In food factories, people push dollies of stacked crates from the packing line to the cold store all day. The dollies have no handle and weigh up to 350 kg loaded. We need a driverless towing robot that fetches one dolly at a time, takes it along aisles shared with people, and sets it down without help.

It must work with what is there. The dolly is 370 mm wide and 580 mm long, on four swivel casters that leave 130 mm clear between them. Its rim is 45 mm high and 20 mm thick, with its underside 115 mm above the floor. Ten crates bring the stack to 1,630 mm. Magnetic floor tape marks the docking places. The charging station feeds 29 V, 15 A without contact into the robot's left side, centred 120 mm above the floor.

Floors are splashed during cleaning, and the cold store is at 0 °C.

The maker is a small machine builder with its own machining, sheet-metal, welding and assembly shops. It buys castings, mouldings, extrusions, prints, coatings, electronics and standard parts.

| Target | Value |
|---|---|
| Volume | 30 a year |
| Towed load | 350 kg |
| Ramps, dry or wet | 3° |
| Speed on the level | at least 0.75 m/s |
| Running time per charge | 8 h |
| Width, driving straight | at most 600 mm |
| Length without dolly | at most 1,300 mm |
| Height | at most 1,900 mm |
| Mass | at most 125 kg |
| Sideways lean, 0.75 m up | 150 N without falling over |
| Protection of people | ISO 3691-4, PL d |
| Cost to make | at most €20,000; tooling at most €5,000 in all |

**Design reasoning**

**1. What the robot has to pull**

I allow 100 kg for the robot, so the train weighs 450 kg. A 3° ramp takes 450 × 9.81 × sin 3° = 231 N. Rolling at 2 % takes 88 N. The pull needed is 320 N.

**2. Tow the dolly, don't carry it**

A robot that drives under the dolly has a tunnel 115 high and 130 wide. One 70 Ah battery block is 138 wide and 210 high, so it doesn't fit. The robot therefore stays in front and grips the rim.

**3. Four swivel casters don't follow**

- A rigid grip would make robot and dolly turn as one. The dolly's far end would sweep a radius of more than 1 m about the drive axle.
- A plain yaw joint lets the dolly swing out, because its casters have no side grip.
- I use a yaw joint of ±60° and a fixed 75 mm guide wheel on an arm, 455 behind the yaw axis and under the dolly. It makes a trailer of the dolly. At the dolly's centre the wheel would steer better, but the robot would be 1,343 long.

For reversing without a dolly, a solenoid bolt locks the yaw. A clamped train never reverses.

**4. Taking the rim without lifting the robot's nose**

The hooks take 60 kg, about 600 N, off the dolly's front. Carried by the robot alone, that is 600 N × 0.465 m = 279 Nm about the drive axle. The robot's weight, centred an estimated 144 mm ahead of that axle, holds its nose down with at most 100 × 9.81 × 0.144 = 141 Nm. So the guide wheel props the hitch: two springs of 1,100 N, 82 from the arm's pivot, give 2 × 1,100 × 82/380 = 475 N at the wheel.

The hitch floats on a pin only 115 above the floor. A pin 50 higher would take another 400 N × 0.05/0.273 = 73 N off the front caster.

- **Hooks:** two 6 mm stainless plates. If one carries all, its 37 mm deep tongue sees 600 × 120/1,369 = 53 MPa from the weight, and about 14 more from the pull.
- **Lift:** 50 mm. Lowered, the tips are 17 below the rim, and the empty hitch stands up to 10 higher on its springs. A 40 mm stroke would catch the rim.
- **Lift force:** the load hangs 240 from the guide rods, the actuator 96, and the bushes are 100 apart. At a friction of 0.2 this asks for 1.42 × 590 = 840 N, plus the carriage's own weight. The self-locking actuator gives 1,500 N.
- **Clamp:** an actuator of 1,000 N could crush a finger. Its bar therefore pushes a sprung pad plate, which opens a switch in the motor's own lead at about 82 N.

**5. Three wheels that always touch, and two skids**

Four wheels would need a suspension on uneven floors. Two driven wheels and one front caster don't, and they turn on the spot. But leaning gives 150 × 0.75 = 113 Nm, of which 90 Nm act about the line from caster to tyre. The weight resists with about 981 N × 77 mm = 76 Nm. Two skids, 8 off the floor, widen the base. After the lean the lever is about 140 mm, which gives 137 Nm against 109.

**6. Drives inside the width**

Each wheel has a 200 W motor and a 30:1 right-angle gearhead: 0.64 × 30 × 0.85 = 16 Nm, or 200 N at the 160 mm tyre. Both give 400 N against 320.

- 20:1 would give only 270 N; 40:1 would give only 0.63 m/s.
- In-line motors, on gearheads of the same 84 mm, would make the robot 670 wide, so the motors point forward.

The axle runs in its own bearings. Its 20 mm seat sees 435 N × 49 mm/785 mm³ = 27 MPa, and about as much again when the tyre slides sideways. The yaw pivot uses the same housing and bearings: 400 N × 89 mm gives 45 MPa.

**7. Seeing people, and touching them gently**

A safety scanner at each end and a speed monitor stop the robot at 0.6 m/s². Down ramps it must be 0.1 m/s², which isn't in the model yet. From 0.84 m/s on the level it needs 0.84²/1.2 = 0.59 m, inside a field of 0.9 m. Whether the other 0.31 m covers response times and scanner tolerance has to be worked out. A sprung front bumper and a contact edge on the guide arm cover the last 0.1 m/s. Inductive switches must see the bumper's flags, so a lost flag also stops the robot.

The camera stands at 1,687 and sees over parked stacks.

**8. A body for thirty a year**

Moulded shells would use up the tooling money. An 8 mm steel deck carries everything; slotted 30 mm aluminium profile stands on it and takes flat panels anywhere along its slots. Aluminium skins save about 12 kg against steel of the same 2 mm. The button box and camera housing are printed in nylon, which needs no mould.

**9. Cold, splashes and a shift's energy**

Two 12.8 V, 70 Ah lithium iron phosphate blocks hold 1,792 Wh, 9.0 h at a mean of 200 W. A fan heater warms the body, and a film keeps the camera's pane clear. Upstands behind the skins, a gasket under the top cover and louvred vents are meant to keep splashes out.

**10. Leads across a swinging hitch**

Two 7 mm trunks leave the rear through elbow glands. Each runs in one nearly level bow to a junction box on the hitch, below the rear door's swing. Leads to the moving jaw hang in bows that pay out over the lift.

**Making**

- Laser-cut, and bent where needed: deck, hangers, sensor struts, battery tray (steel); panels, hitch sides (aluminium); hooks, pad plate (stainless).
- Milled aluminium: yoke, guide arm, hitch floor and roof, lift and guide blocks, pad bar. Where they carry bearings, the seats are reamed in one set-up.
- Turned: housings, hubs, axles, rods, pins.
- Sawn: posts and rails. Bent tube: bumper. Printed: box, camera housing and foot, louvres.
- Bought: drives, tyres, caster, actuators, batteries, sensors, safety units, fasteners.

**Assembly and service**

1. Build the drive units and the yaw pivot on the bench.
2. Pin and screw the posts to the deck; add upstands and rails.
3. Fit low sensors, bumper, drives, caster and skids.
4. Fit the yaw lock, pivot and yoke, then the finished hitch.
5. Fit the electrical plate, clip on its rail units, then fit heater and battery tray.
6. Fit top cover, buttons and mast head.
7. Fit lamp panels, batteries, doors, side panels and antennas.

Batteries change through the rear door. A lever behind the front door frees both brakes, and the actuators can be wound by hand.

**Check against the brief**

- **350 kg on a dry 3° ramp:** met uphill; 400 N of pull against 320, and about 520 N of grip on an estimated 870 N of tyre load. Downhill it hangs on the gentler braking below.
- **The same ramp wet:** missed. Grip falls to about 260 N, enough for some 2.2°. Braking downhill is weaker too. Before release the tyres must change to a tread with more wet grip, which may wear faster: the climb asks for a friction of 320/870 = 0.37 instead of 0.3. A stop at 0.6 m/s² downhill would ask for at least (450 × 0.6 + 231 − 88)/870 = 0.47, and more as braking takes load off the tyres. So the robot must go down ramps at 0.15 m/s, half its speed up them, and brake there at 0.1 m/s². That takes 0.15²/0.2 = 0.11 m and asks for (450 × 0.1 + 231 − 88)/870 = 0.22, or about 0.25 with an estimated 130 N off the tyres. For this, drivers and speed monitor still need the settings and a safe signal for the descent. Climb and descent have to be tested with a full dolly.
- **Speed:** met, 100 rpm × π × 0.16 m = 0.84 m/s against 0.75.
- **Running time:** to be tested in the cold; 9.0 h calculated. The 200 W are an estimate, and 8 h allow 224 W: the loads, with up to 80 W of fan heater, must be summed over a shift.
- **Width, length, height:** met, 526, 1,178 and 1,720 mm against 600, 1,300 and 1,900; contact edges on the bumper's legs may bring the width to 600. An empty hitch swung aside reaches beyond the width.
- **Mass:** about 100 kg estimated; to be weighed.
- **Lean:** to be tested; it tips onto a skid first.
- **Dolly, tape and charger:** the interfaces fit, with hooks 112 wide between casters 130 apart and the receiver centred at 120; docking to be tested.
- **Cold and splashes:** to be tested. The panels' upright seams have no gaskets, so the body must not be hosed. Motors, brakes and encoders hang in the open under the deck and must be ordered splash-proof; no protection class is specified yet.
- **ISO 3691-4, PL d:** missed as long as a touch on the bumper's side legs doesn't stop the robot; the rest is to be tested and assessed.
- **Volume:** met; no process needs more than 30 a year.
- **Cost:** not costed, nor is the tooling; parts, shop hours, jigs and bending tools must be priced before release. Flat sheet, sawn profile, printed covers and the shared bearing housing serve it.

Other trade-offs: bumper and contact edge suffice only up to 0.1 m/s on the level (11 mm to stop, 15 and 30 mm of give), and a touch on the bumper's side legs doesn't trip it. Before release each leg needs a contact edge of its own, at most (600 − 526)/2 = 37 mm thick, and the robot must turn slowly enough to stop within its give. Whether the left edge still lets the charge receiver come close enough to its station must be checked. Hooks driven down onto an obstacle with the actuator's full 1,800 N would load its brackets up to yield. On the way down the I/O board must therefore let the lift motor draw only 1.4 A of its 2.9 A: at most about 900 N then reach the brackets, half that load. The model has none of the changes required before release: it still has the present tyres and lacks the contact edges on the bumper's legs, the slow descent and the lift motor's lower current limit.

design.py (build123d, millimetres) builds the pieces and their assembly, and ends with product, the parts list, where each made piece names the folder of its shop programs. Its other words: bodies: what moves as one, the first standing still; joins: how the copies of a body hold; joints: a tree, each at 0 in the pose drawn; stops: copies that meet at the end of a range; couples: gears, screws, belts and cables; followers: pushed along until they touch; rolls: how it runs on the floor; springs: their two ends; cables: drawn only; order: each copy with the way it comes from, and how far; show: about six seconds of the product at work; along: threaded on before the wire is fixed; carries: the load of its use; yearly: how many are made in a year; spec: the ratings, loads, sizes and flows of such a product; drives: what moves each axis; tools: tool points with their payload; unit: two parts of one bought reducer or screw. Part 1 of 5:

FILE: design.py
"""Dolly-towing robot for food factories. x points to its left, y to its rear, z up; the front panel lies at y = 0."""

import math
from collections import defaultdict

from build123d import *


# ---------------------------------------------------------------- sizes: body and mast
WIDTH, LENGTH, SKIRT_Z, TOP_Z = 450, 510, 200, 740
SKIN, FOAM, BRACKET_T = 2, 5, 3
PROFILE, SLOT, LIP, SLOT_DEPTH, CORE = 30, 8.2, 2.2, 9, 6.8  # 30 series profile, slot 8
POST_X = WIDTH / 2 - SKIN - PROFILE / 2
POST_Y = SKIN + PROFILE / 2
RAIL_Z = TOP_Z - PROFILE / 2
CROSS_RAIL, SIDE_RAIL = 2 * POST_X - PROFILE, LENGTH - 2 * POST_Y - PROFILE
MAST_Z = 1610
SLOT_COVER_Z = (860, 1460)
CORNER_HOLE, CORNER_T, FOOT_TAP = 18, 4, 26
PIN_HOLE, PIN_HOLE_AT, POST_PIN = 3.6, 11.5, (3.5, 16)  # a spring pin in one corner hole clocks each post
SEAM_Z, GAP, HINGE_X, HINGE_Z = 376, 1, 198, (444, 666)
HINGE_LIFT, LEAF_T, LEAF_HOLE, LEAF_PITCH = 3.2, 1.5, 10, 26
STRIP_W = WIDTH / 2 - HINGE_X - GAP / 2
DOOR_H, DOOR_Z = TOP_Z - SEAM_Z - GAP, (TOP_Z + SEAM_Z + GAP) / 2
LATCH = (-178, 555)
CAM_DEPTH, CAM_REACH = SKIN + PROFILE + 0.7, 28
HINGE_STRIP_Z, LATCH_STRIP_Z, APRON_SCREW_Z = (386, 554, 722), (537, 573), (222, 358)
WINDOW, WINDOW_Z = (250, 140, 20), 581  # the windscreen and the cab door are trim, bonded to closed sheet
LAMP, LAMP_X, LAMP_Z, LAMP_SCREWS = (106, 34), 106, 262, ((-35, 0), (35, 0))
ALARM, ALARM_Z = (76, 38), 338
GAUGE, GAUGE_Z = (64, 38), 275
RANGER, RANGER_X, RANGER_Z = (18, 54), 175, 271
SIDE_SCREWS = ((108, RAIL_Z), (LENGTH - 108, RAIL_Z), (POST_Y, 460), (LENGTH - POST_Y, 460))
SKIRT_NOTCHES = ((36, 22, 10), (128, 36, 10), (186, 16, 8), (314, 100, 6), (390, 36, 12), (472, 26, 12))  # y, length, height
BONDING_SCREW = (246, 325)
UPSTAND_H, UPSTAND_GAP, UPSTAND_SCREW_IN, SKIRT_SEAL = 28, 2, 13, (12, 3)  # the sponge seal lies above the skirt's notches, squeezed by a third
SIDE_UPSTAND_FOOT, END_UPSTAND_FOOT, SIDE_UPSTAND_SCREW, END_UPSTAND_SCREWS, BOLT_RELIEF = 21, 26, 195, (-95, 0, 95), 15
TRIM, TRIM_AT, TRIM_BORDER = (130, 250, 22), (130, 539), 3
TRIM_WINDOW, TRIM_WINDOW_UP, TRIM_HANDLE = (94, 144, 12), 36, (-36, -47)
GASKET_T, GASKET_GAP = 1.5, 1.2  # squeezed by a fifth
COVER_FOOT = TOP_Z + GASKET_GAP
SILL, SILL_Z, SLOT_PLUG_L = (CROSS_RAIL - 2, 26, 2), 375, 10
VENT, LEFT_VENT, RIGHT_VENT = (28, 120), (237, 549), (160, 372)
VENT_LAP, LOUVRE_T, SLAT_PITCH, SLAT_T = 8, 12, 15, 5
ANTENNA_WAY_Y, ANTENNA_WAY_D = 135, 10  # passes an SMA plug
COVER_SCREWS = [(s * POST_X, y) for s in (1, -1) for y in (122, LENGTH - 122)] + [(s * 100, LENGTH - POST_Y) for s in (1, -1)]
COVER_GROMMET, PLUG_HOLE = (175, 50), 16  # passes a USB-C plug
FRONT_ANTENNA_Y, ANTENNA_Y, ANTENNA_OUT, ANTENNA_SCREWS = 52, 455, 24, (-10, 10)
ANTENNA_H, ANTENNA_KNUCKLE, ANTENNA_LEAN = 155, 24, 24
BOX, BOX_Y, BOX_WALL = (184, 86, 62), -10, 3
BUTTON_PITCH, BUTTON_UP, BUTTON_HOLE = 32, 34, 16.2  # 16 mm panel buttons
BOX_PLATE, BOX_PLATE_SCREW_X = (260, 48), 115
BOX_LEAD_X, BOX_FIX_Y = 30, 40
BOX_FEET = [(s * 70, y) for s in (1, -1) for y in (POST_Y, BOX_FIX_Y)]
LEAD_HOLE = 12  # for grommets
LID_SCREWS = [(s * (BOX[0] / 2 - 6), BOX[1] / 2 + t * (BOX[1] / 2 - 6)) for s in (1, -1) for t in (1, -1)]
HEAD, HEAD_WALL, FOOT_H, FOOT_WALL, FOOT_LAP = (150, 84, 80), 3.5, 30, 4, 12
SLIT, SLIT_UP, HEATER_BOX_X = (104, 22, 4), 47, -120
HEAD_BACK, HEAD_BACK_UP = (124, 60, 3), 42
HEAD_OPENING, HEAD_BACK_SCREWS = (100, 44, 4), [(s * 56, t * 24) for s in (1, -1) for t in (1, -1)]
FOOT_SCREW_X, CAMERA_SCREW_X, CAMERA_WALL, HEAD_LEAD = 50, 22.5, 6, (18, 17)

# ---------------------------------------------------------------- sizes: chassis and drives
DECK_Z, DECK_T = 190, 8
DECK_TOP = DECK_Z + DECK_T
NOSE_Y, NOSE_X, NOSE_END, TAIL_R = -28, 240, 95, 50
WHEEL_D, WHEEL_W, AXLE_Y = 160, 50, 450
AXLE_Z = WHEEL_D / 2
HUB_D, BAND_D, HUB_RECESS = 120, 126, (44, 16)
HUB_LIP, TYRE_PRESS = 3, 0.08  # the rim is knurled, which raises it by 0.3 more
HUB_W = HUB_LIP + WHEEL_W
HANGER_X, HANGER_W, HANGER_DROP, HANGER_FLANGE, HANGER_R = 120, 110, 50, 70, 10
HANGER_BOLTS = [(u, v) for u in (-40, 40) for v in (32, 58)]  # along the robot, out from the leg
BEARING_BORE, BEARING_OD, BEARING_W = 20, 47, 14  # 6204
SEAL_BORE, SEAL_OD, SEAL_W = 28, 40, 7  # DIN 3760
CIRCLIP_GROOVE, CIRCLIP_T = (49.5, 1.85), 1.75  # DIN 472, 47
AXLE_GROOVE, AXLE_CLIP_T = (19, 1.3), 1.2  # DIN 471, 20
SPIGOT_D, SPIGOT_L, FLANGE_D, FLANGE_T, BARREL_D, HOUSING_L, BOLT_CIRCLE = 56, 6, 90, 10, 60, 50, 75
FLANGE_BOLTS = [(BOLT_CIRCLE / 2 * math.cos(math.radians(a)), BOLT_CIRCLE / 2 * math.sin(math.radians(a))) for a in range(45, 360, 90)]
STACK_Z = -1  # where the first bearing begins, from the flange's face
COLLAR_Z = STACK_Z + 3 * BEARING_W
SEAT_D, SLIP_D = 20.01, 19.96  # k6 under the bearings, a slip fit under hubs
HUB_Z, GEARHEAD_W, GEARHEAD_H, MOTOR_FACE, GEAR_RATIO = 55, 84, 90, 55, 30
HUB_END = HUB_Z + HUB_W - HUB_RECESS[1]
GEARHEAD_END = -DECK_T - GEARHEAD_W
MOTOR_X = HANGER_X - DECK_T - GEARHEAD_W / 2
MOTOR_L, BRAKE_L, ENCODER_L = 75, 36, 24
MOTOR_BOLTS = [(x, y) for x in (-31, 31) for y in (-31, 31)]
KEY, KEY_L, KEY_DEPTH, HUB_KEYWAY = 6, 25, 3.5, 12.8  # DIN 6885 A
AXLE_KEYS, YAW_KEY = (-50, 74), -38
WASHER_D, WASHER_T, LOCK_T, END_TAP = 30, 4, 2, 20
CASTER_Y, CASTER_D, CASTER_W, CASTER_TRAIL, CASTER_PLATE_T = 144, 125, 40, 33, 6  # it swings clear of the scanner
CASTER_H = 160
CASTER_BOLTS = [(x, y) for x in (-40, 40) for y in (-52.5, 52.5)]
# Two skids ride just off the floor, so that three wheels still carry. A robot that is leant on lands on one after 3.4 degrees.
SKID, SKID_D, SKID_GAP, SKID_FOOT, SKID_TAPS = (120, 112), 30, 8, 12, (16, 24)
BUMPER_D, BUMPER_WALL, BUMPER_X, BUMPER_Y, BUMPER_Z, BUMPER_R, BUMPER_END = 19, 1.5, 252, -43, 178, 60, 85
PLUG_L, PLUG_PLAY = 8, 0.3
PUSH_X, PUSH_D, BUMPER_TRAVEL, GUIDE_Y, GUIDE = 140, 10, 20, 45, (44, 50, 24)
PUSH_COLLAR_Y, PUSH_TAP, GUIDE_SCREWS = -20, 12, ((-14, -14), (14, 14))
PUSH_END_Y = GUIDE_Y + GUIDE[1] / 2
PUSH_COLLAR_D, PUSH_STEP_D, GUIDE_BORE, GUIDE_SLOT, GUIDE_LAND = 22, 17, 10.2, 16, (12, 6)
FLAG, FLAG_IN = (56, 22, 3), 18
SWITCH, SWITCH_X, SWITCH_GAP, SWITCH_SCREWS = (18, 32, 16), 107, 2, ((0, -8), (0, 8))  # half of the switch's range
SWITCH_Y = PUSH_END_Y - SWITCH_GAP - SWITCH[1] / 2
STRUT_X, STRUT_W, STRUT_DROP = 60, 25, 150
STRUT_T, STRUT_R, STRUT_FLANGE, STRUT_HOLE, STRUT_FOOT_HOLE = 6, 8, 36, 22, 18
FRONT_STRUT_Y = 2  # struts, tape sensor and scanner lie behind the face of the pressed bumper
REAR_STRUT_Y = 505
TAPE_SENSOR = (150, 30, 25)
SCANNER, SCANNER_HOOD, SCANNER_Y, SCANNER_DROP = (80, 52, 80), (68, 43), 49, 54
SCANNER_SCREWS = [(x, y) for x in (-28, 28) for y in (-14, 14)]
SCANNER_FEET = ((-28, 20), (28, 20))
RECEIVER, RECEIVER_AT, RECEIVER_FACE_SCREWS = (160, 100, 30), (195, 243, 120), ((-27, 42), (27, 42))
RECEIVER_SCREWS = [(x, y) for x in (-50, 50) for y in (-25, 25)]
RECEIVER_FEET, RECEIVER_FOOT_IN = (-50, 50), 25
MOTOR_GLAND, FRONT_GLAND, SIDE_GLAND, LOCK_GLAND = (140, 178), (185, 90), (185, 135), (90, 178)
# The hitch's two trunks leave the rear apron on the left, one above the other, through elbow glands that point inward
ELBOW_X, ELBOW_Z, ELBOW_R, ELBOW_NECK, YAW_GLAND_Z = 160, (316, 348), 23, 4, 290
TRUNK_X, TRUNK_ENTRY_Z, TRUNK_BOW = -30, (24, 49), 60  # where they enter the junction box, and the radius of their bow
REAR_GLANDS, YAW_GLAND = [(-ELBOW_X, z) for z in ELBOW_Z], (0, YAW_GLAND_Z)  # on the apron, whose own x points to the right

# ---------------------------------------------------------------- sizes: hitch
YAW_Y, YAW_RANGE, BUFFER_R, BUFFER_D = 575, 60, 56, 30
STOP_POST_D, STOP_POST_L, STOP_POST_TAP, BUFFER_BORE = 20, 30, 24, 19  # the sleeve is stretched by 5 %
STOP_FOOT, STOP_SPIGOT = (44, 5), (14, 6)
YOKE_W, YOKE_H, YOKE_NOSE, YOKE_LUG = 124, 48, 38, 18
YOKE_TOP = DECK_TOP + STACK_Z - BEARING_W
YOKE_Z = YOKE_TOP - YOKE_H
YOKE_SHOULDER = BUFFER_R * math.cos(math.radians(YAW_RANGE)) - BUFFER_D / 2
FLOAT_Y, FLOAT_Z = 630, 115  # the pull acts low, so that it leaves weight on the caster
FLOAT_RANGE = (-6, 7.5)  # more upward than downward, since a hitch without a dolly already stands raised
FLOAT_STOP, STOP_HOLE = (603, 150), 23.4
# A fixed wheel on a sprung arm runs under the dolly. It keeps the dolly's four swivel casters in the robot's track, and
# props the hitch, so that the hooks take 600 N off the dolly's front and pass 170 N of it to the robot
GUIDE_WHEEL_Y, GUIDE_WHEEL_D, GUIDE_WHEEL_W = 1030, 75, 40
ARM_Y, ARM_Z, ARM_T, ARM_RANGE = 650, GUIDE_WHEEL_D / 2, 25, (-1.9, 1.8)
ARM_NOSE, ARM_NECK, ARM_SLOT, ARM_TAIL = 12, 44, GUIDE_WHEEL_W + 2, 45
# A contact edge on the arm's tail is the first part to meet anything in reverse. It is as wide as the hooks
TAIL_EDGE, TAIL_EDGE_Z, TAIL_SCREW_X, ARM_EAR_T, ARM_GROOVE = (112, 60, 50), 50, 50, 12, (20, 320, 8, 5)  # groove for its lead: from, to, width, depth
SPRING_X, SPRING_Y, SPRING_POCKET_D, SPRING_POCKET = 40.5, 732, 37, 18
DRAW_BOLT, DRAW_SLOT, ARM_BUFFER = (10, 65), (15, 10.5), (22, 47)  # ISO 7379
# A solenoid bolt holds the empty hitch straight while the robot reverses
LOCK_R, LOCK_NOTCH, LOCK_SCREW = 60, (12.4, 12), (40, 12)
LOCK_BOLT, LOCK_STROKE, LOCK_GAP, LOCK_CASE, LOCK_NOSE = 12, 12, 2, (40, 70), (22, 22)
LOCK_CASE_SCREWS, LOCK_FEET = [(x, y) for x in (-15, 15) for y in (-15, 15)], [(x, y) for x in (-16, 16) for y in (-24, -50)]
LOCK_Y = YAW_Y - LOCK_R - LOCK_GAP - 1 - LOCK_NOSE[1]
COLLAR_GAP, COLLAR_H = 0.5, 11
CAP_D, CAP_Z, CAP_H, CAP_SCREW_X, CAP_SET_UP = 70, 34, 28, 18, 8
HITCH_W, HITCH_T, HITCH_FRONT, HITCH_REAR, HITCH_Z, HITCH_TOP = 140, 6, 650, 835, 94, 285
HITCH_IN = HITCH_W - 2 * HITCH_T
SKIRT_FRONT, SKIRT_REAR, SKIRT_FOOT, SKIRT_RAKE = 634, 740, 20, 20
GUARD_Z = 45  # the sides reach 20 below the top of the lowered hook plates, so that no window opens and shuts
HITCH_PLATE_T, FLOOR_FRONT, FLOOR_REAR, FLOOR_WINDOW = 12, 655, 752, (44, 689)
FLOOR_Z = HITCH_Z - HITCH_PLATE_T
EAR_FRONT, EAR_FOOT, EAR_TOP = 582, 130, 180
FLOOR_SCREW_Y, ROOF_SCREW_Y, LID_SCREW_X, FRONT_LID_H, REAR_LID_H = (668, 715, 744), (700, 820), 45, 95, 69
ROD_D, ROD_X, LIFT_Y, ROD_SEAT = 16, 24, 675, 4
RUN, END_PLAY, LONG_GRIP = 0.08, 0.6, 70  # the play of rods and pins, across and along, and what a long pin passes
LIFT, CLAMP, CLAMP_Z = 50, 50, 165
CLAMP_SPARE = 7  # stroke that is left when the pads touch, for their squeeze and a thinner rim
CLAMP_OPEN = CLAMP_SPARE - CLAMP
CARRIAGE_W, CARRIAGE_Z, LIFT_BLOCK_H, LIFT_BLOCK_T, LIFT_NOTCH = 100, 146, 120, 28, 24
LIFT_SCREW_Z, GUIDE_SCREW_Z, GUIDE_SCREW_PITCH = (158, 254), (153, 205), 24
GUIDE_BLOCK_Y, GUIDE_BLOCK_T, GUIDE_BLOCK_H, LIFT_EYE_Z = 771, 48, 70, 202
CLAMP_ROD_D, CLAMP_ROD_X, CLAMP_ROD_L = 12, 28, 148
LIFT_ROD_TAP, CLAMP_ROD_TAP, FLOOR_DRAIN = 16, 14, 18
ACTUATOR_L, ACTUATOR_ROD, ACTUATOR_MOTOR, EYE_BORE, PIN_D = 155, 20, 40, 20.5, 8
ACTUATOR_TUBE, ACTUATOR_MOTOR_END, ACTUATOR_GEAR, WINDING_HOLE = 120, 112, (17, 52), 12
WINDING_AT, TAIL_LEAD_AT = (LIFT_Y + sum(ACTUATOR_GEAR) / 2, CLAMP_Z - ACTUATOR_MOTOR), (664, 62)
# The pad bar keeps 25 from the hitch's sides, its lid and the guide block: the finger gap of ISO 13854.
PAD_BAR, PAD_BAR_Z, PAD_X, PAD_Z, PAD = (76, 20, LONG_GRIP), 118, 20, 138, (30, 15)
PAD_BAR_Y = LIFT_Y + ACTUATOR_L - CLAMP_OPEN
# The bar pushes the pads' plate through two springs. With 82 N on it the plate opens a switch in the motor's lead, and the bar
# stops 1 short of it, on a rim or on a finger. Only the dolly's own push shuts that last gap
FEELER_IN, FEELER_OUT, ROD_GROOVE, ROD_CLIP = 1, 4, (9, 1.15), (18.5, 1.1)  # DIN 6799 9
PAD_SPRING_AT, PAD_POCKET = (26, 130), (14, 15)
PAD_SWITCH_AT, PAD_SWITCH, PLUNGER_OUT = (11.5, 128), (18, 26), 2.5
PAD_PLATE_Y = PAD_BAR_Y + PAD_BAR[1] / 2 + FEELER_IN
DOLLY_SWITCH, DOLLY_SWITCH_Y, DOLLY_SWITCH_SCREWS = (44, 32, 17), 812, ((-14, 0), (14, 0))
REAR_SCANNER_Z = 246
TONGUE_H, HOOK_TIP_Z, HOOK_W, HOOK_CROWN, HOOK_ROCK = 37, 148, 20, 80, 4
HOOD_W, HOOD_GAP, HOOD_FOOT, HOOD_SCREW_X, HOOD_SCREW_PITCH = 40, 42, 32, 43, 22
JUNCTION, JUNCTION_Y, JUNCTION_WALL, JUNCTION_FOOT, JUNCTION_LID_T, JUNCTION_GLAND_Z = (110, 80, 62), 700, 3, 6, 4, 40
JUNCTION_FEET, JUNCTION_LID_SCREWS = ([(s * x, t * y) for s in (1, -1) for t in (1, -1)] for x, y in ((42, 26), (49, 34)))
FLOOR_GLANDS, WALL_GLANDS, TERMINAL_ROWS, TERMINALS = [(x, 20) for x in (-24, 0, 24)], (-22, 0, 22), (-13, 0), (16, 5, 16)  # poles, pitch, height
DOLLY, DOLLY_Z, DOLLY_WHEEL_D, DOLLY_CASTERS = (370, 580, 45), 115, 75, (130, 210)
DOLLY_RIM, HOOK_SLACK = 20, 10  # the hooks go up and down this far behind the rim
HOOK_EASE, HOOK_LEAN = 20, 1  # this far down the tongues are clear of the rim, and the tips, leaning with the hitch, still stand behind it
DOLLY_FRONT = PAD_PLATE_Y + HITCH_T + PAD[1]
CRATE, CRATES = (370, 500, 147), 10

# ---------------------------------------------------------------- sizes: electrics
BATTERY, BATTERY_Y, BATTERY_POLE = (138, 228, 210), 360, 90
TRAY_W, TIE_X, TIE_L, STRAP_W, STRAP_DROP, TRAY_SCREW = 340, 161, 205, 40, 36, (152, 275)
# Each battery may be 2 wider or narrower: the strap's legs stand clear of them, and two slotted stops are pushed up to their sides.
STRAP_GAP, STRAP_LINER_T = 5, 3
SIDE_STOP, SIDE_STOP_Y, SIDE_STOP_SCREWS, SIDE_STOP_PLAY = (32, 44, 30), 320, ((19, -12), (19, 12)), 3  # foot, length, height
PLATE_Y, PLATE_W, PLATE_FLANGE, MOUNT_H, MOUNT_BACK = 205, 432, 35, 15, 23
PLATE_Z, PLATE_TOP = DECK_TOP + SKIN + MOUNT_H, TOP_Z - PROFILE - MOUNT_H
DRIVER_AT, DRIVER_SCREWS = ((150, 305), (-150, 305)), ((-42, 59), (42, -59))
CONTACTOR_AT, CONTACTOR_SCREWS = ((-35, 305), (35, 305)), ((0, -36), (0, 36))
PRECHARGE_AT, PRECHARGE, PRECHARGE_SCREWS = (35, 372), (50, 26, 16), ((-31, 0), (31, 0))
DIN_Z, DIN_X, DIN_L, DIN_SCREWS = 465, -52, 316, ((-100, 0), (100, 0))  # EN 60715, 35 x 7.5
BREAKER_X, FUSES_X, CONVERTER_X, MONITOR_X, RELAY_X = -186, -120, (-53, -11), 34, 80
COMPUTER_AT, COMPUTER_SCREWS = (-135, 620), ((-66, 40), (66, -40))
RADIO_AT, RADIO_SCREWS = (-15, 648), ((-36, 0), (36, 0))
IMU_AT, IMU_SCREWS = (-15, 585), ((-22, 0), (22, 0))
BOARD, BOARD_AT, BOARD_T, STANDOFF = (160, 100), (120, 620), 1.6, 12
BOARD_HOLES = [(x, y) for x in (-75, 0, 75) for y in (-45, 45)]
BOARD_PLUGS = {
    "supply": (-60, -40), "relay": (-46, -40), "hitch": (-26, -40), "lamp 1": (14, -40), "lamp 2": (26, -40), "lamp 3": (38, -40), "lamp 4": (50, -40), "alarm": (62, -40),
    "host": (-60, 40), "buttons": (-36, 40), "yaw": (14, 40), "ranger 1": (28, 40), "ranger 2": (42, 40), "gauge": (58, 40),
    "driver 1": (73, -24), "driver 2": (73, -8), "tape 1": (73, 8), "tape 2": (73, 24), "ranger 3": (-74, 8), "ranger 4": (-74, 22)}
POWER_GROMMET, SIGNAL_GROMMET, SAFETY_GROMMET, GROMMET_HOLE = (-170, 540), (175, 465), (150, 540), 25
HEATER_Y, HEATER_SCREWS = 100, ((-38, 0), (38, 0))
RELEASE_Z, RELEASE_SCREWS = 560, ((0, -37), (0, 37))

PITCH = {3: 0.5, 4: 0.7, 5: 0.8, 6: 1, 8: 1.25, 10: 1.5}  # ISO 261 coarse
CLEAR = {3: 3.4, 4: 4.5, 5: 5.5, 6: 6.6, 8: 9, 10: 11}  # ISO 273 medium
LEAD_IN = 0.5
UP, DOWN, LEFT, RIGHT, FORE, AFT = (0, 0, 1), (0, 0, -1), (1, 0, 0), (-1, 0, 0), (0, -1, 0), (0, 1, 0)
SIDES = (1, -1)
CUT = Mode.SUBTRACT


# ---------------------------------------------------------------- sketch and feature helpers
def outline(corners):
    """A polygon whose corners (x, y, radius) are rounded."""
    with BuildSketch() as sketch:
        Polygon(*[c[:2] for c in corners], align=None)
        for x, y, radius in (c for c in corners if len(c) == 3):
            fillet(sketch.vertices().sort_by_distance((x, y, 0))[0], radius)
    return sketch.sketch


def both_sides(half):
    """The corners of a shape that is symmetric about x = 0."""
    return [*half, *[(-c[0], *c[1:]) for c in reversed(half)]]


def folded(line, t, radius):
    """The section of a sheet that lies to the left of a line with square bends."""
    ways = [(Vector(b) - Vector(a)).normalized() for a, b in zip(line, line[1:])]
    lefts = [Vector(-w.Y, w.X) * t for w in ways]
    near, far = [line[0]], [tuple(Vector(line[0]) + lefts[0])[:2]]
    for k, point in enumerate(line[1:-1]):
        outside = ways[k].cross(ways[k + 1]).Z > 0
        near.append((*point, radius + t * outside))
        far.append((*tuple(Vector(point) + lefts[k] + lefts[k + 1])[:2], radius + t * (not outside)))
    return outline([*near, line[-1], tuple(Vector(line[-1]) + lefts[-1])[:2], *reversed(far)])


def sheet_corners(builder, t):
    return [e for e in builder.edges().filter_by(GeomType.LINE) if abs(e.length - t) < 1e-6]


def lathe_section(corners):
    """A half section for revolving about z, from corners (diameter, z)."""
    return Plane.XZ * outline([(c[0] / 2, *c[1:]) for c in corners])


def ring_section(bore, outside, z0, z1, edge=LEAD_IN):
    inner = [(bore + 2 * edge, z1), (bore, z1 - edge), (bore, z0 + edge), (bore + 2 * edge, z0)] if bore else [(0, z1), (0, z0)]
    return lathe_section([(outside - 2 * edge, z0), (outside, z0 + edge), (outside, z1 - edge), (outside - 2 * edge, z1), *inner])


def frame(origin, z=UP, x=None):
    """A place whose z points the given way."""
    return Location(Plane(origin, x_dir=x or (AFT if z[0] else LEFT), z_dir=z))


def holes(places, d, depth=None, lead_in=False):
    with Locations(*places):
        if lead_in:
            CounterSinkHole(d / 2, d / 2 + LEAD_IN, depth, 90)
        elif depth:
            Cylinder(d / 2, depth, align=(Align.CENTER, Align.CENTER, Align.MAX), mode=CUT)
        else:
            Hole(d / 2)


def tapped(places, d, depth):
    """Blind threads, drilled three pitches deeper."""
    holes(places, d, depth)
    holes(places, d - PITCH[d], depth + 3 * PITCH[d])


def circles(spots, d):
    with Locations(*spots):
        Circle(d / 2, mode=CUT)


def openings(spots, w, h, radius=1):
    with Locations(*spots):
        RectangleRounded(w, h, radius, mode=CUT)


def block(w, h, z0, z1, at=(0, 0), radius=0, mode=Mode.ADD):
    corners = [(at[0] + s * w / 2, at[1] + t * h / 2, radius)[:3 if radius else 2] for s, t in ((1, 1), (-1, 1), (-1, -1), (1, -1))]
    extrude(Pos(0, 0, z0) * outline(corners), z1 - z0, mode=mode)


def barrel(d, z0, z1, at=(0, 0), on=Location(), mode=Mode.ADD):
    with Locations(on * Pos(*at, (z0 + z1) / 2)):
        Cylinder(d / 2, z1 - z0, mode=mode)


def hexagon(flats, z0, z1, mode=Mode.ADD):
    corners = [(flats / math.sqrt(3) * math.cos(k * math.pi / 3), flats / math.sqrt(3) * math.sin(k * math.pi / 3)) for k in range(6)]
    extrude(Pos(0, 0, z0) * outline(corners), z1 - z0, mode=mode)


def inset(size, by):
    return size[0] - 2 * by, size[1] - 2 * by, max(size[2] - by, 2)


ALONG_X, ALONG_Y = frame((0, 0, 0), LEFT), frame((0, 0, 0), FORE)


# ---------------------------------------------------------------- made pieces: chassis
def mirrored(spots):
    return [(s * x, y) for x, y in spots for s in SIDES]


UPSTAND_X, UPSTAND_Y, MOUNT_Y = WIDTH / 2 - SKIN - UPSTAND_GAP, SKIN + UPSTAND_GAP, PLATE_Y + MOUNT_BACK
UPSTAND_FEET = (mirrored([(UPSTAND_X - UPSTAND_SCREW_IN, y) for y in (LENGTH / 2 - SIDE_UPSTAND_SCREW, LENGTH - MOUNT_Y, LENGTH / 2 + SIDE_UPSTAND_SCREW)])
                + [(x, y) for x in END_UPSTAND_SCREWS for y in (UPSTAND_Y + UPSTAND_SCREW_IN, LENGTH - UPSTAND_Y - UPSTAND_SCREW_IN)])
SIDE_STOP_FEET = mirrored([(BATTERY[0] + x, SIDE_STOP_Y + y) for x, y in SIDE_STOP_SCREWS])
DECK_TAPS = {
    4: [(x, HEATER_Y + y) for x, y in HEATER_SCREWS] + mirrored([(SWITCH_X + x, SWITCH_Y + y) for x, y in SWITCH_SCREWS]),
    5: [(s * PUSH_X + x, GUIDE_Y + y) for s in SIDES for x, y in GUIDE_SCREWS] + [(x, SCANNER_Y + y) for x, y in SCANNER_FEET]
    + mirrored([TRAY_SCREW, (POST_X, MOUNT_Y)]) + UPSTAND_FEET + SIDE_STOP_FEET,
    6: [(x, YAW_Y + y) for x, y in FLANGE_BOLTS] + [(x, LOCK_Y + y) for x, y in LOCK_FEET]
    + [(RECEIVER_AT[0] - RECEIVER_FOOT_IN, RECEIVER_AT[1] + y) for y in RECEIVER_FEET]
    + mirrored([(TIE_X, BATTERY_Y), (STRUT_X, FRONT_STRUT_Y + STRUT_HOLE), (STRUT_X, REAR_STRUT_Y - STRUT_HOLE)]),
    8: [(x, CASTER_Y + y) for x, y in CASTER_BOLTS],
    20: mirrored([MOTOR_GLAND, FRONT_GLAND, SIDE_GLAND]) + [LOCK_GLAND]}
POST_FEET = mirrored([(POST_X, POST_Y), (POST_X, LENGTH - POST_Y)])
POST_PINS = mirrored([(POST_X - PIN_HOLE_AT, y) for y in (POST_Y + PIN_HOLE_AT, LENGTH - POST_Y - PIN_HOLE_AT)])
HANGER_FEET = mirrored([(HANGER_X + v, AXLE_Y + u) for u, v in HANGER_BOLTS])


def make_deck():
    side, back = WIDTH / 2 - SKIN, LENGTH - SKIN
    with BuildPart() as deck:
        with BuildSketch():
            add(outline(both_sides([(NOSE_X, NOSE_Y, 48), (NOSE_X, NOSE_END, 10), (side, NOSE_END + NOSE_X - side, 10), (side, back, 3), (TAIL_R, back, 15), (TAIL_R, YAW_Y)])))
            with Locations((0, YAW_Y)):
                Circle(TAIL_R)
            circles([(0, YAW_Y)], SPIGOT_D + 0.3)
            circles([*POST_FEET, *HANGER_FEET], CLEAR[8])
            circles(mirrored([SKID]), CLEAR[10])
            circles(POST_PINS, POST_PIN[0])
            circles([(0, YAW_Y - BUFFER_R)], STOP_SPIGOT[0])
            for d, spots in DECK_TAPS.items():
                circles(spots, d)
        extrude(amount=DECK_T)
    return deck.part


def upstand(length, foot, screws, reliefs=()):
    """Stands between two posts, behind the skin; its outer face lies at y = 0, and the foot points inward."""
    with BuildPart() as wall:
        extrude(Plane.YZ * folded([(0, UPSTAND_H), (0, 0), (foot, 0)], SKIN, SKIN), (length - GAP) / 2, both=True)
        holes([(x, UPSTAND_SCREW_IN) for x in screws], CLEAR[5])
        if reliefs:
            holes(reliefs, BOLT_RELIEF)
    return wall.part


def make_side_upstand():
    return upstand(SIDE_RAIL, SIDE_UPSTAND_FOOT, [s * x for s in SIDES for x in (LENGTH / 2 - MOUNT_Y, SIDE_UPSTAND_SCREW)])


def make_end_upstand():
    return upstand(CROSS_RAIL, END_UPSTAND_FOOT, END_UPSTAND_SCREWS, [(x, LENGTH - UPSTAND_Y - y) for x, y in HANGER_FEET if y > AXLE_Y])


SKID_L = DECK_Z - SKID_GAP - SKID_FOOT


def make_skid_leg():
    with BuildPart() as leg:
        revolve(ring_section(0, SKID_D, 0, SKID_L), Axis.Z)
        tapped([frame((0, 0, 0), DOWN)], 8, SKID_TAPS[0])
        tapped([(0, 0, SKID_L)], 10, SKID_TAPS[1])
    return leg.part


def make_drive_hanger():
    """z runs along the axle from the leg's outer face, y up."""
    top = DECK_Z - AXLE_Z
    with BuildPart() as hanger:
        extrude(Plane.YZ * folded([(-HANGER_DROP, -DECK_T), (top, -DECK_T), (top, HANGER_FLANGE)], DECK_T, HANGER_R), HANGER_W / 2, both=True)
        fillet(sheet_corners(hanger, DECK_T), 10)
        holes([(0, 0, 0)], SPIGOT_D + 0.3)
        holes(FLANGE_BOLTS, CLEAR[6])
        holes([frame((u, top, v), AFT) for u, v in HANGER_BOLTS], 8, DECK_T)
    return hanger.part


def make_bearing_housing():
    groove_d, groove_w = CIRCLIP_GROOVE
    with BuildPart() as housing:
        revolve(lathe_section([
            (SPIGOT_D - 2, -SPIGOT_L), (SPIGOT_D, 1 - SPIGOT_L), (SPIGOT_D, 0), (FLANGE_D - 1, 0), (FLANGE_D, 0.5), (FLANGE_D, FLANGE_T - 0.5), (FLANGE_D - 1, FLANGE_T),
            (BARREL_D, FLANGE_T), (BARREL_D, HOUSING_L - 1), (BARREL_D - 2, HOUSING_L), (SEAL_OD + 1, HOUSING_L), (SEAL_OD, HOUSING_L - 0.5), (SEAL_OD, COLLAR_Z),
            (BEARING_OD, COLLAR_Z), (BEARING_OD, 0.5 - SPIGOT_L), (BEARING_OD + 1, -SPIGOT_L)]), Axis.Z)
        barrel(groove_d, STACK_Z - groove_w, STACK_Z, mode=CUT)
        holes(FLANGE_BOLTS, CLEAR[6])
    return housing.part


def make_outer_spacer():
    with BuildPart() as spacer:
        revolve(ring_section(41, BEARING_OD - 0.2, 0, BEARING_W, 0.3), Axis.Z)
    return spacer.part


def make_inner_spacer():
    with BuildPart() as spacer:
        revolve(ring_section(BEARING_BORE + 0.2, 26, 0, BEARING_W, 0.3), Axis.Z)
    return spacer.part


def make_splash_collar():
    """Turns in the open lower end of the yaw housing, and throws water off before it reaches the bearing's own seal."""
    bore, rim = BEARING_BORE + 0.2, BEARING_OD - 2 * COLLAR_GAP
    with BuildPart() as collar:
        revolve(ring_section(bore, 26, 0, BEARING_W, 0.3), Axis.Z)
        revolve(lathe_section([(24, 0), (rim - 0.6, 0), (rim, 0.3), (rim, COLLAR_H - 0.3), (rim - 0.6, COLLAR_H), (24, COLLAR_H)]), Axis.Z)
    return collar.part


def make_end_washer():
    with BuildPart() as washer:
        with BuildSketch():
            Circle(WASHER_D / 2)
            circles([(0, 0)], CLEAR[8])
        extrude(amount=WASHER_T)
    return washer.part


def keyway(z):
    """A slot for a parallel key, open toward +y."""
    with BuildSketch(Plane((0, BEARING_BORE / 2 - KEY_DEPTH, z), x_dir=UP, z_dir=AFT)) as slot:
        SlotOverall(KEY_L, KEY)
    extrude(slot.sketch, KEY, mode=CUT)


def journal(start):
    """From a shaft's free end over the slip fit and the bearing seats to its collar."""
    return [(0, start), (SLIP_D - 2, start), (SLIP_D, start + 1), (SLIP_D, STACK_Z - 6), (SEAT_D, STACK_Z - 5), (SEAT_D, COLLAR_Z), (SEAL_BORE - 2, COLLAR_Z), (SEAL_BORE, COLLAR_Z + 1)]


def make_axle():
    """Only its own bearings locate it; the gearhead's sleeve is free to slide on the inner key."""
    start, end, (groove_d, groove_w) = GEARHEAD_END + 2, HUB_END - 2, AXLE_GROOVE
    with BuildPart() as axle:
        revolve(lathe_section([*journal(start), (SEAL_BORE, HUB_Z - 0.3), (SEAL_BORE - 0.6, HUB_Z), (SLIP_D, HUB_Z), (SLIP_D, end - 1), (SLIP_D - 2, end), (0, end)]), Axis.Z)
        revolve(lathe_section([(groove_d, STACK_Z - groove_w), (SEAL_BORE, STACK_Z - groove_w), (SEAL_BORE, STACK_Z), (groove_d, STACK_Z)]), Axis.Z, mode=CUT)
        for z in AXLE_KEYS:
            keyway(z)
        tapped([frame((0, 0, end))], 8, END_TAP)
    return axle.part


def make_wheel_hub():
    recess_d, recess = HUB_RECESS
    with BuildPart() as hub:
        revolve(ring_section(BEARING_BORE, HUB_D + TYRE_PRESS, 0, HUB_W), Axis.Z)
        revolve(lathe_section([(HUB_D - 2, 0), (BAND_D - 2, 0), (BAND_D - 1, 0.5), (BAND_D - 1, HUB_LIP), (HUB_D - 2, HUB_LIP)]), Axis.Z)
        holes([(0, 0, HUB_W)], recess_d, recess, lead_in=True)
        block(KEY, HUB_KEYWAY, 0, HUB_W - recess, (0, HUB_KEYWAY / 2), mode=CUT)
    return hub.part


def make_bumper():
    reach = BUMPER_END - BUMPER_Y
    with BuildPart() as bumper:
        with BuildLine() as path:
            FilletPolyline((BUMPER_X, reach), (BUMPER_X, 0), (-BUMPER_X, 0), (-BUMPER_X, reach), radius=BUMPER_R)
        with BuildSketch(Plane((BUMPER_X, reach, 0), z_dir=FORE)):
            Circle(BUMPER_D / 2)
            circles([(0, 0)], BUMPER_D - 2 * BUMPER_WALL)
        sweep(path=path.line)
        holes([frame((s * PUSH_X, BUMPER_D / 2, 0), AFT) for s in SIDES], PUSH_D, BUMPER_D / 2)
    return bumper.part


def make_bumper_plug():
    bore = BUMPER_D - 2 * BUMPER_WALL - PLUG_PLAY
    with BuildPart() as plug:
        revolve(lathe_section([(0, -PLUG_L), (bore - 2, -PLUG_L), (bore, 1 - PLUG_L), (bore, 0), (BUMPER_D + 3, 0), (BUMPER_D + 3, 10), (BUMPER_D - 1, 12), (0, 12)]), Axis.Z)
    return plug.part


PUSH_SPRING = GUIDE_Y - GUIDE[1] / 2 - PUSH_COLLAR_Y


def make_push_rod():
    """z runs to the rear from the spring's seat; the step ends the bumper's travel."""
    start, stop, end, d = BUMPER_Y + 2 - PUSH_COLLAR_Y, PUSH_SPRING - BUMPER_TRAVEL, PUSH_END_Y - PUSH_COLLAR_Y, PUSH_D - 0.1
    with BuildPart() as rod:
        revolve(lathe_section([(0, start), (d - 1, start), (d, start + 0.5), (d, -3), (PUSH_COLLAR_D, -3), (PUSH_COLLAR_D, 0),
                               (PUSH_STEP_D, 0), (PUSH_STEP_D, stop), (d, stop), (d, end - 0.5), (d - 1, end), (0, end)]), Axis.Z)
        tapped([(0, 0, end)], 5, PUSH_TAP)
    return rod.part


def make_bumper_flag():
    """Ends the bumper's way out. The robot runs only while both switches see their flags."""
    with BuildPart() as flag:
        with BuildSketch():
            with Locations((-FLAG_IN, 0)):
                RectangleRounded(*FLAG)
            circles([(0, 0)], CLEAR[5])
        extrude(amount=BRACKET_T)
    return flag.part


def make_bumper_guide():
    """The bore is a slot that widens from a short land, so that a hit on one corner rocks the bumper instead of jamming it."""
    (w, length, h), (land_w, land_l) = GUIDE, GUIDE_LAND
    with BuildPart() as guide:
        block(w, length, 0, h, radius=3)
        holes(GUIDE_SCREWS, CLEAR[5])
        for s in SIDES:
            for width, depth in ((land_w, length / 2), (GUIDE_SLOT, (length - land_l) / 2)):
                with BuildSketch(Plane((0, s * length / 2, h / 2), x_dir=LEFT, z_dir=(0, -s, 0))) as slot:
                    SlotOverall(width, GUIDE_BORE)
                extrude(slot.sketch, depth, mode=CUT)
    return guide.part


def make_sensor_strut():
    """Hangs from z = 0; the foot points to -y."""
    with BuildPart() as strut:
        line = [(STRUT_FLANGE, 0), (0, 0), (0, STRUT_T - STRUT_DROP), (STRUT_T - STRUT_FLANGE, STRUT_T - STRUT_DROP)]
        extrude(Plane.YZ * folded(line, STRUT_T, STRUT_R), STRUT_W / 2, both=True)
        fillet(sheet_corners(strut, STRUT_T), 4)
        holes([(0, STRUT_HOLE)], CLEAR[6])
        holes([(0, -STRUT_FOOT_HOLE)], CLEAR[4])
    return strut.part


def make_scanner_bracket():
    with BuildPart() as bracket:
        extrude(Plane.YZ * folded([(28, 0), (0, 0), (0, -SCANNER_DROP - 22)], BRACKET_T, BRACKET_T), SCANNER[0] / 2, both=True)
        fillet(sheet_corners(bracket, BRACKET_T), 4)
        holes(SCANNER_FEET, CLEAR[5])
        holes([frame((x, 0, y - SCANNER_DROP), FORE) for x, y in SCANNER_SCREWS], CLEAR[4])
    return bracket.part


def make_receiver_bracket():
    """z points out of the robot's side from the receiver's back, y up."""
    top = DECK_Z - RECEIVER_AT[2]
    with BuildPart() as bracket:
        extrude(Plane.YZ * folded([(top, -40), (top, 0), (-40, 0)], BRACKET_T, BRACKET_T), 65, both=True)
        fillet(sheet_corners(bracket, BRACKET_T), 5)
        holes(RECEIVER_SCREWS, CLEAR[5])
        holes([frame((x, top, -RECEIVER_FOOT_IN), AFT) for x in RECEIVER_FEET], CLEAR[6], BRACKET_T)
    return bracket.part


# ---------------------------------------------------------------- made pieces: frame and skin
def slot_section():
    """The slot that opens toward +y, about the profile's axis."""
    half = PROFILE / 2
    return outline(both_sides([(SLOT / 2, half), (SLOT / 2, half - LIP, 0.5), (8.25, half - LIP, 0.5), (8.25, half - 4.8, 0.5), (4, half - SLOT_DEPTH, 0.5)]))


def profile_section():
    with BuildSketch() as section:
        RectangleRounded(PROFILE, PROFILE, 2)
        for turn in (0, 90, 180, 270):
            add(slot_section(), rotation=turn, mode=CUT)
        circles([(0, 0)], CORE)
        circles(mirrored([(PIN_HOLE_AT, s * PIN_HOLE_AT) for s in SIDES]), PIN_HOLE)
    return section.sketch


def make_mast_post():
    with BuildPart() as post:
        extrude(profile_section(), MAST_Z - DECK_TOP)
        holes([frame((0, 0, 0), DOWN)], 8, FOOT_TAP)
    return post.part


def make_rear_upright():
    with BuildPart() as upright:
        extrude(profile_section(), TOP_Z - DECK_TOP)
        holes([frame((0, 0, 0), DOWN)], 8, FOOT_TAP)
    return upright.part


def make_cross_rail():
    with BuildPart() as rail:
        extrude(profile_section(), CROSS_RAIL)
    return rail.part


RAIL_LEAD_Z = ANTENNA_WAY_Y - SKIN - PROFILE


def make_side_rail():
    with BuildPart() as rail:
        extrude(profile_section(), SIDE_RAIL)
        holes([frame((0, 0, RAIL_LEAD_Z), LEFT)], ANTENNA_WAY_D)  # the antenna lead's way in
    return rail.part


def side_panel(vent, lead_y, bonding=None):
    """x runs to the rear from the robot's front, y up from the floor. The antenna lead lies in an open notch, so that the panel comes away from it."""
    notch = ANTENNA_WAY_D + GAP / 2
    with BuildPart() as panel:
        with BuildSketch():
            with Locations((LENGTH / 2, (SKIRT_Z + TOP_Z) / 2)):
                RectangleRounded(LENGTH - 2 * SKIN - GAP, TOP_Z - SKIRT_Z, 2)
            for y, length, height in SKIRT_NOTCHES:
                openings([(y, SKIRT_Z)], length, 2 * height, 3)
            circles(SIDE_SCREWS, CLEAR[5])
            if bonding:
                circles([bonding], CLEAR[3])
            openings([vent], *VENT, 2)
            with Locations((lead_y, TOP_Z)):
                SlotCenterToCenter(PROFILE, notch, 90, mode=CUT)
        extrude(amount=SKIN)
    return panel.part


def make_left_panel():
    return side_panel(LEFT_VENT, ANTENNA_WAY_Y, BONDING_SCREW)


def make_right_panel():
    return side_panel(RIGHT_VENT, LENGTH - ANTENNA_WAY_Y)


VENT_FRAME = inset((*VENT, 2), -VENT_LAP)


def make_vent_louvre():
    """Lies on the panel at z = 0, with y up; its ways climb inward at 45 degrees, so that splashes run out again."""
    way = SLAT_PITCH - SLAT_T
    with BuildPart() as louvre:
        block(*VENT_FRAME[:2], 0, LOUVRE_T, radius=VENT_FRAME[2])
        for k in range(VENT[1] // SLAT_PITCH - 1):
            y = k * SLAT_PITCH - VENT[1] / 2
            extrude(Plane.YZ * outline([(y, 0), (y + way, 0), (y + way + LOUVRE_T, LOUVRE_T), (y + LOUVRE_T, LOUVRE_T)]), VENT[0] / 2, both=True, mode=CUT)
    return louvre.part


def apron_blank():
    """The fixed lamp panel under a door; y runs up from the floor."""
    with BuildSketch() as blank:
        with Locations((0, (SKIRT_Z + SEAM_Z) / 2)):
            RectangleRounded(WIDTH, SEAM_Z - SKIRT_Z, 2)
        circles(mirrored([(POST_X, z) for z in APRON_SCREW_Z]), CLEAR[5])
        circles(mirrored([(LAMP_X + x, LAMP_Z) for x, _ in LAMP_SCREWS]), CLEAR[4])
        circles(mirrored([(LAMP_X, LAMP_Z)]), 8)
        openings(mirrored([(RANGER_X, RANGER_Z)]), *RANGER)
    return blank.sketch


def make_front_apron():
    with BuildPart() as apron:
        with BuildSketch():
            add(apron_blank())
            openings([(0, ALARM_Z)], *ALARM)
            openings([(0, GAUGE_Z)], *GAUGE)
        extrude(amount=SKIN)
    return apron.part


def make_rear_apron():
    with BuildPart() as apron:
        with BuildSketch():
            add(apron_blank())
            circles(REAR_GLANDS, 20.4)
            circles([YAW_GLAND], 12.4)
        extrude(amount=SKIN)
    return apron.part


def leaf_holes(x):
    return [(x, z - DOOR_Z + s * LEAF_PITCH / 2) for z in HINGE_Z for s in SIDES]

def strip_blank(heights):
    """x = 0 is the post's slot."""
    with BuildSketch() as blank:
        with Locations((WIDTH / 2 - STRIP_W / 2 - POST_X, 0)):
            RectangleRounded(STRIP_W, DOOR_H, 2)
        circles([(0, z - DOOR_Z) for z in heights], CLEAR[5])
    return blank.sketch


def make_hinge_strip():
    with BuildPart() as strip:
        extrude(strip_blank(HINGE_STRIP_Z), SKIN)
        holes(leaf_holes(HINGE_X + LEAF_HOLE - POST_X), CLEAR[3])
    return strip.part


def make_latch_strip():
    with BuildPart() as strip:
        extrude(strip_blank(LATCH_STRIP_Z), SKIN)
    return strip.part


def make_door():
    with BuildPart() as door:
        with BuildSketch():
            RectangleRounded(2 * HINGE_X - GAP, DOOR_H, 2)
            circles(leaf_holes(HINGE_X - LEAF_HOLE), CLEAR[3])
            circles([(LATCH[0], LATCH[1] - DOOR_Z)], BUTTON_HOLE)
        extrude(amount=SKIN)
    return door.part


def make_latch_cam():
    with BuildPart() as cam:
        with BuildSketch():
            with Locations(((10 - CAM_REACH) / 2, 0)):
                RectangleRounded(CAM_REACH + 10, 18, 6)
            openings([(0, 0)], 8.2, 8.2, 0.5)
        extrude(amount=BRACKET_T)
    return cam.part


def cover_blank(gap):
    """Keeps `gap` from the mast's posts."""
    side, notch, back = WIDTH / 2 - SKIN, POST_X - PROFILE / 2 - gap, SKIN + PROFILE + gap
    with BuildSketch() as blank:
        add(outline(both_sides([(notch, SKIN, 2), (notch, back, 1), (side, back, 2), (side, LENGTH - SKIN, 2)])))
        circles(COVER_SCREWS + mirrored([(BOX_PLATE_SCREW_X, POST_Y)]), CLEAR[5])
        circles([(x, y + v) for x, y in ((POST_X, FRONT_ANTENNA_Y), (-POST_X, ANTENNA_Y)) for v in ANTENNA_SCREWS], CLEAR[5])
        circles(BOX_FEET, 10)
    return blank.sketch


def make_top_cover():
    with BuildPart() as cover:
        with BuildSketch():
            add(cover_blank(GAP / 2))
            circles(mirrored([(BOX_LEAD_X, BOX_FIX_Y)]), LEAD_HOLE + 6)
            circles(mirrored([COVER_GROMMET]), PLUG_HOLE)
        extrude(amount=SKIN)
    return cover.part


def make_cover_gasket():
    with BuildPart() as gasket:
        with BuildSketch():
            add(cover_blank(0))
            openings([(0, LENGTH / 2)], CROSS_RAIL, SIDE_RAIL, 20)
        extrude(amount=GASKET_T)
    return gasket.part


def make_side_trim():
    with BuildPart() as trim:
        with BuildSketch():
            RectangleRounded(*TRIM)
            openings([(0, TRIM_WINDOW_UP)], *TRIM_WINDOW)
            openings([TRIM_HANDLE], 22, 7, 3)
        extrude(amount=SKIN)
    return trim.part


def slab(size, t):
    with BuildPart() as piece:
        with BuildSketch():
            RectangleRounded(*size)
        extrude(amount=t)
    return piece.part


def make_front_pane():
    return slab(WINDOW, SKIN)


def make_side_pane():
    return slab(inset(TRIM, -TRIM_BORDER), SKIN)


def make_door_sill():
    """Stands up behind the seam under a door."""
    return slab(SILL, GASKET_T)


def make_camera_pane():
    return slab(SLIT, SKIN)


def make_vent_filter():
    return slab(VENT_FRAME, FOAM)


def make_roof_lining():
    return slab((CROSS_RAIL - 6, SIDE_RAIL - 100, 5), FOAM)


DOOR_LINING, SIDE_LINING, SIDE_LINING_Z = (320, 260, 5), (SIDE_RAIL - 6, 448, 5), 454


def make_door_lining():
    return slab(DOOR_LINING, FOAM)


def side_lining(vent, bonding=None):
    with BuildPart() as lining:
        with BuildSketch():
            with Locations((LENGTH / 2, SIDE_LINING_Z)):
                RectangleRounded(*SIDE_LINING)
            openings([vent], *inset(VENT_FRAME, -1))
            if bonding:
                circles([bonding], PLUG_HOLE)
        extrude(amount=FOAM)
    return lining.part


def make_left_lining():
    return side_lining(LEFT_VENT, BONDING_SCREW)


def make_right_lining():
    return side_lining(RIGHT_VENT)


def make_antenna_bracket():
    with BuildPart() as bracket:
        with BuildSketch():
            with Locations((-ANTENNA_OUT / 2, 0)):
                RectangleRounded(ANTENNA_OUT + 20, 38, 4)
            circles([(0, y) for y in ANTENNA_SCREWS], CLEAR[5])
            circles([(-ANTENNA_OUT, 0)], 6.5)
        extrude(amount=SKIN)
    return bracket.part


def make_box_plate():
    with BuildPart() as plate:
        with BuildSketch():
            with Locations((0, SKIN + BOX_PLATE[1] / 2)):
                RectangleRounded(*BOX_PLATE, 3)
            circles(mirrored([(BOX_PLATE_SCREW_X, POST_Y)]), CLEAR[5])
            circles(BOX_FEET, 3.2)
            circles(mirrored([(BOX_LEAD_X, BOX_FIX_Y)]), LEAD_HOLE)
        extrude(amount=BRACKET_T)
    return plate.part


BUTTONS = [((k - 2) * BUTTON_PITCH, BUTTON_UP) for k in range(5)]


def make_button_box():
    """The face lies at z = 0, y runs up from the floor of the box, and the back is open."""
    w, h, depth = BOX
    back, fix = BOX_WALL - depth, BOX_Y - BOX_FIX_Y
    feet = [frame((x, 0, BOX_Y - y), FORE) for x, y in BOX_FEET]
    with BuildPart() as box:
        block(w, h, back, 0, (0, h / 2), 3)
        fillet(box.edges().group_by(Axis.Z)[-1], 1.5)
        block(w - 2 * BOX_WALL, h - 2 * BOX_WALL, back, -BOX_WALL, (0, h / 2), 1, CUT)
        for spot in LID_SCREWS:
            barrel(9, back, -BOX_WALL, spot)
        for foot in feet:
            barrel(9, -12, -1, on=foot)
        holes(BUTTONS, BUTTON_HOLE)
        holes(feet + [frame((x, y, back), DOWN) for x, y in LID_SCREWS], 2.3, 9)
        holes([frame((s * BOX_LEAD_X, 0, fix), FORE) for s in SIDES], LEAD_HOLE + 2, BOX_WALL)
    return box.part


def make_box_lid():
    with BuildPart() as lid:
        block(BOX[0], BOX[1], 0, BOX_WALL, (0, BOX[1] / 2), 3)
        block(BOX[0] - 26, BOX[1] - 2 * BOX_WALL - 0.6, BOX_WALL, BOX_WALL + 2, (0, BOX[1] / 2), 2)
        holes(LID_SCREWS, 3.2)
    return lid.part


FOOT_W, FOOT_SIDE = HEAD[0] - 2, HEAD_WALL + FOOT_WALL - 0.7


def make_head_foot():
    w, depth, rim = FOOT_W, HEAD[1] - 2, FOOT_H + FOOT_LAP
    lap_w, lap_depth = (v - 2 * HEAD_WALL - 0.6 for v in HEAD[:2])
    with BuildPart() as foot:
        block(w, depth, 0, FOOT_H, radius=11)
        block(lap_w, lap_depth, FOOT_H, rim, radius=8.2)
        block(lap_w - 2 * FOOT_WALL, lap_depth - 2 * FOOT_WALL, FOOT_WALL, rim, radius=4, mode=CUT)
        block(70, CAMERA_WALL, FOOT_WALL, FOOT_H + SLIT_UP + 13, radius=2)
        for s in SIDES:
            block(12, 8, FOOT_WALL, rim, (s * FOOT_SCREW_X, lap_depth / 2 - 6), 2)
        holes(mirrored([(FOOT_SCREW_X, 0)]), CLEAR[5])
        holes([frame((s * CAMERA_SCREW_X, 0, FOOT_H + SLIT_UP), FORE) for s in SIDES], CLEAR[3])
        holes([frame((s * FOOT_SCREW_X, lap_depth / 2, rim - FOOT_LAP / 2), AFT) for s in SIDES], 2.3, 8)
        holes([frame((0, *HEAD_LEAD), LEFT)], PLUG_HOLE)
    return foot.part


def make_camera_housing():
    w, depth, h = HEAD
    back = frame((0, depth / 2, HEAD_BACK_UP), AFT)
    with BuildPart() as housing:
        block(w, depth, 0, h, radius=12)
        fillet(housing.edges().group_by(Axis.Z)[-1], 8)
        block(w - 2 * HEAD_WALL, depth - 2 * HEAD_WALL, 0, h - HEAD_WALL, radius=12 - HEAD_WALL, mode=CUT)
        fillet(housing.edges().filter_by_position(Axis.Z, h - HEAD_WALL - 0.01, h - HEAD_WALL + 0.01), 8 - HEAD_WALL)
        with BuildSketch(Plane((0, -depth / 2, SLIT_UP), x_dir=LEFT, z_dir=FORE)):
            RectangleRounded(*inset(SLIT, 4))
        extrude(amount=-HEAD_WALL, mode=CUT)
        holes([frame((s * FOOT_SCREW_X, depth / 2, FOOT_LAP / 2), AFT) for s in SIDES], 3.2, HEAD_WALL)
        with BuildSketch(back):
            RectangleRounded(*HEAD_OPENING)
        extrude(amount=-HEAD_WALL, mode=CUT)
        for spot in HEAD_BACK_SCREWS:
            barrel(8, -11, -1, spot, back)
        holes([back * Pos(spot) for spot in HEAD_BACK_SCREWS], 2.3, 9)
    return housing.part


def make_head_back():
    with BuildPart() as back:
        with BuildSketch():
            RectangleRounded(*HEAD_BACK)
            circles(HEAD_BACK_SCREWS, 3.2)
        extrude(amount=SKIN)
    return back.part


# ---------------------------------------------------------------- made pieces: electrics
def spread(at, spots):
    return [(at[0] + x, at[1] + y) for x, y in spots]


PLATE_NUTS = [spot for at, spots in [*[(a, DRIVER_SCREWS) for a in DRIVER_AT], *[(a, CONTACTOR_SCREWS) for a in CONTACTOR_AT], ((DIN_X, DIN_Z), DIN_SCREWS),
                                     (COMPUTER_AT, COMPUTER_SCREWS), (RADIO_AT, RADIO_SCREWS), (IMU_AT, IMU_SCREWS), (PRECHARGE_AT, PRECHARGE_SCREWS)] for spot in spread(at, spots)]


def make_electrical_plate():
    """The face lies at z = 0, y runs up from the floor."""
    line = [(PLATE_TOP, -PLATE_FLANGE), (PLATE_TOP, 0), (PLATE_Z, 0), (PLATE_Z, -PLATE_FLANGE)]
    with BuildPart() as plate:
        extrude(Plane.YZ * folded(line, BRACKET_T, 4), PLATE_W / 2, both=True)
        fillet(sheet_corners(plate, BRACKET_T), 3)
        holes(PLATE_NUTS, 5.4)  # for M4 clinch nuts
        holes(spread(BOARD_AT, BOARD_HOLES), 4.2)  # for M3 clinch standoffs
        holes([POWER_GROMMET, SIGNAL_GROMMET, SAFETY_GROMMET], GROMMET_HOLE)
        holes([frame((s * POST_X, PLATE_Z, -MOUNT_BACK), FORE) for s in SIDES], CLEAR[5])
    return plate.part


def make_io_board():
    with BuildPart() as board:
        with BuildSketch():
            RectangleRounded(*BOARD, 2)
            circles(BOARD_HOLES, 3.2)
        extrude(amount=BOARD_T)
    return board.part


def make_battery_tray():
    wall = BATTERY[1] / 2 + 2 * SKIN
    with BuildPart() as tray:
        extrude(Plane.YZ * folded([(-wall, 30), (-wall, 0), (wall, 0), (wall, 30)], SKIN, SKIN), TRAY_W / 2, both=True)
        fillet(sheet_corners(tray, SKIN), 5)
        holes(mirrored([(TIE_X, 0)]), CLEAR[6])
        holes(spread((0, -BATTERY_Y), mirrored([TRAY_SCREW]) + SIDE_STOP_FEET), CLEAR[5])
        holes([(x, y - BATTERY_Y) for x, y in HANGER_FEET if abs(x) < TRAY_W / 2 and y < AXLE_Y], 15)
    return tray.part


def make_battery_strap():
    side = BATTERY[0] + STRAP_GAP
    with BuildPart() as strap:
        extrude(Plane.XZ * folded(both_sides([(-TIE_X - 12, -STRAP_DROP), (-side, -STRAP_DROP), (-side, 0)]), BRACKET_T, BRACKET_T), STRAP_W / 2, both=True)
        fillet(sheet_corners(strap, BRACKET_T), 4)
        holes(mirrored([(TIE_X, 0)]), CLEAR[6])
    return strap.part


def make_battery_stop():
    """Its face lies on the battery's side at x = 0, and its foot points away."""
    foot, length, h = SIDE_STOP
    with BuildPart() as stop:
        extrude(Plane.XZ * folded([(0, h), (0, 0), (foot, 0)], BRACKET_T, BRACKET_T), length / 2, both=True)
        fillet(sheet_corners(stop, BRACKET_T), 4)
        with BuildSketch():
            with Locations(*SIDE_STOP_SCREWS):
                SlotCenterToCenter(2 * SIDE_STOP_PLAY, CLEAR[5])
        extrude(amount=BRACKET_T, mode=CUT)
    return stop.part


def make_strap_liner():
    return slab((2 * BATTERY[0] - 10, STRAP_W, 2), STRAP_LINER_T)


# ---------------------------------------------------------------- made pieces: hitch
YAW_START, YAW_END, MAGNET = YOKE_Z + 1 - DECK_TOP, HOUSING_L + 4, (6, 3)


def make_yaw_shaft():
    with BuildPart() as shaft:
        revolve(lathe_section([*journal(YAW_START), (SEAL_BORE, YAW_END - 0.5), (SEAL_BORE - 1, YAW_END), (0, YAW_END)]), Axis.Z)
        keyway(YAW_KEY)
        tapped([frame((0, 0, YAW_START), DOWN)], 8, END_TAP)
        holes([(0, 0, YAW_END)], MAGNET[0] + 0.1, MAGNET[1])
    return shaft.part
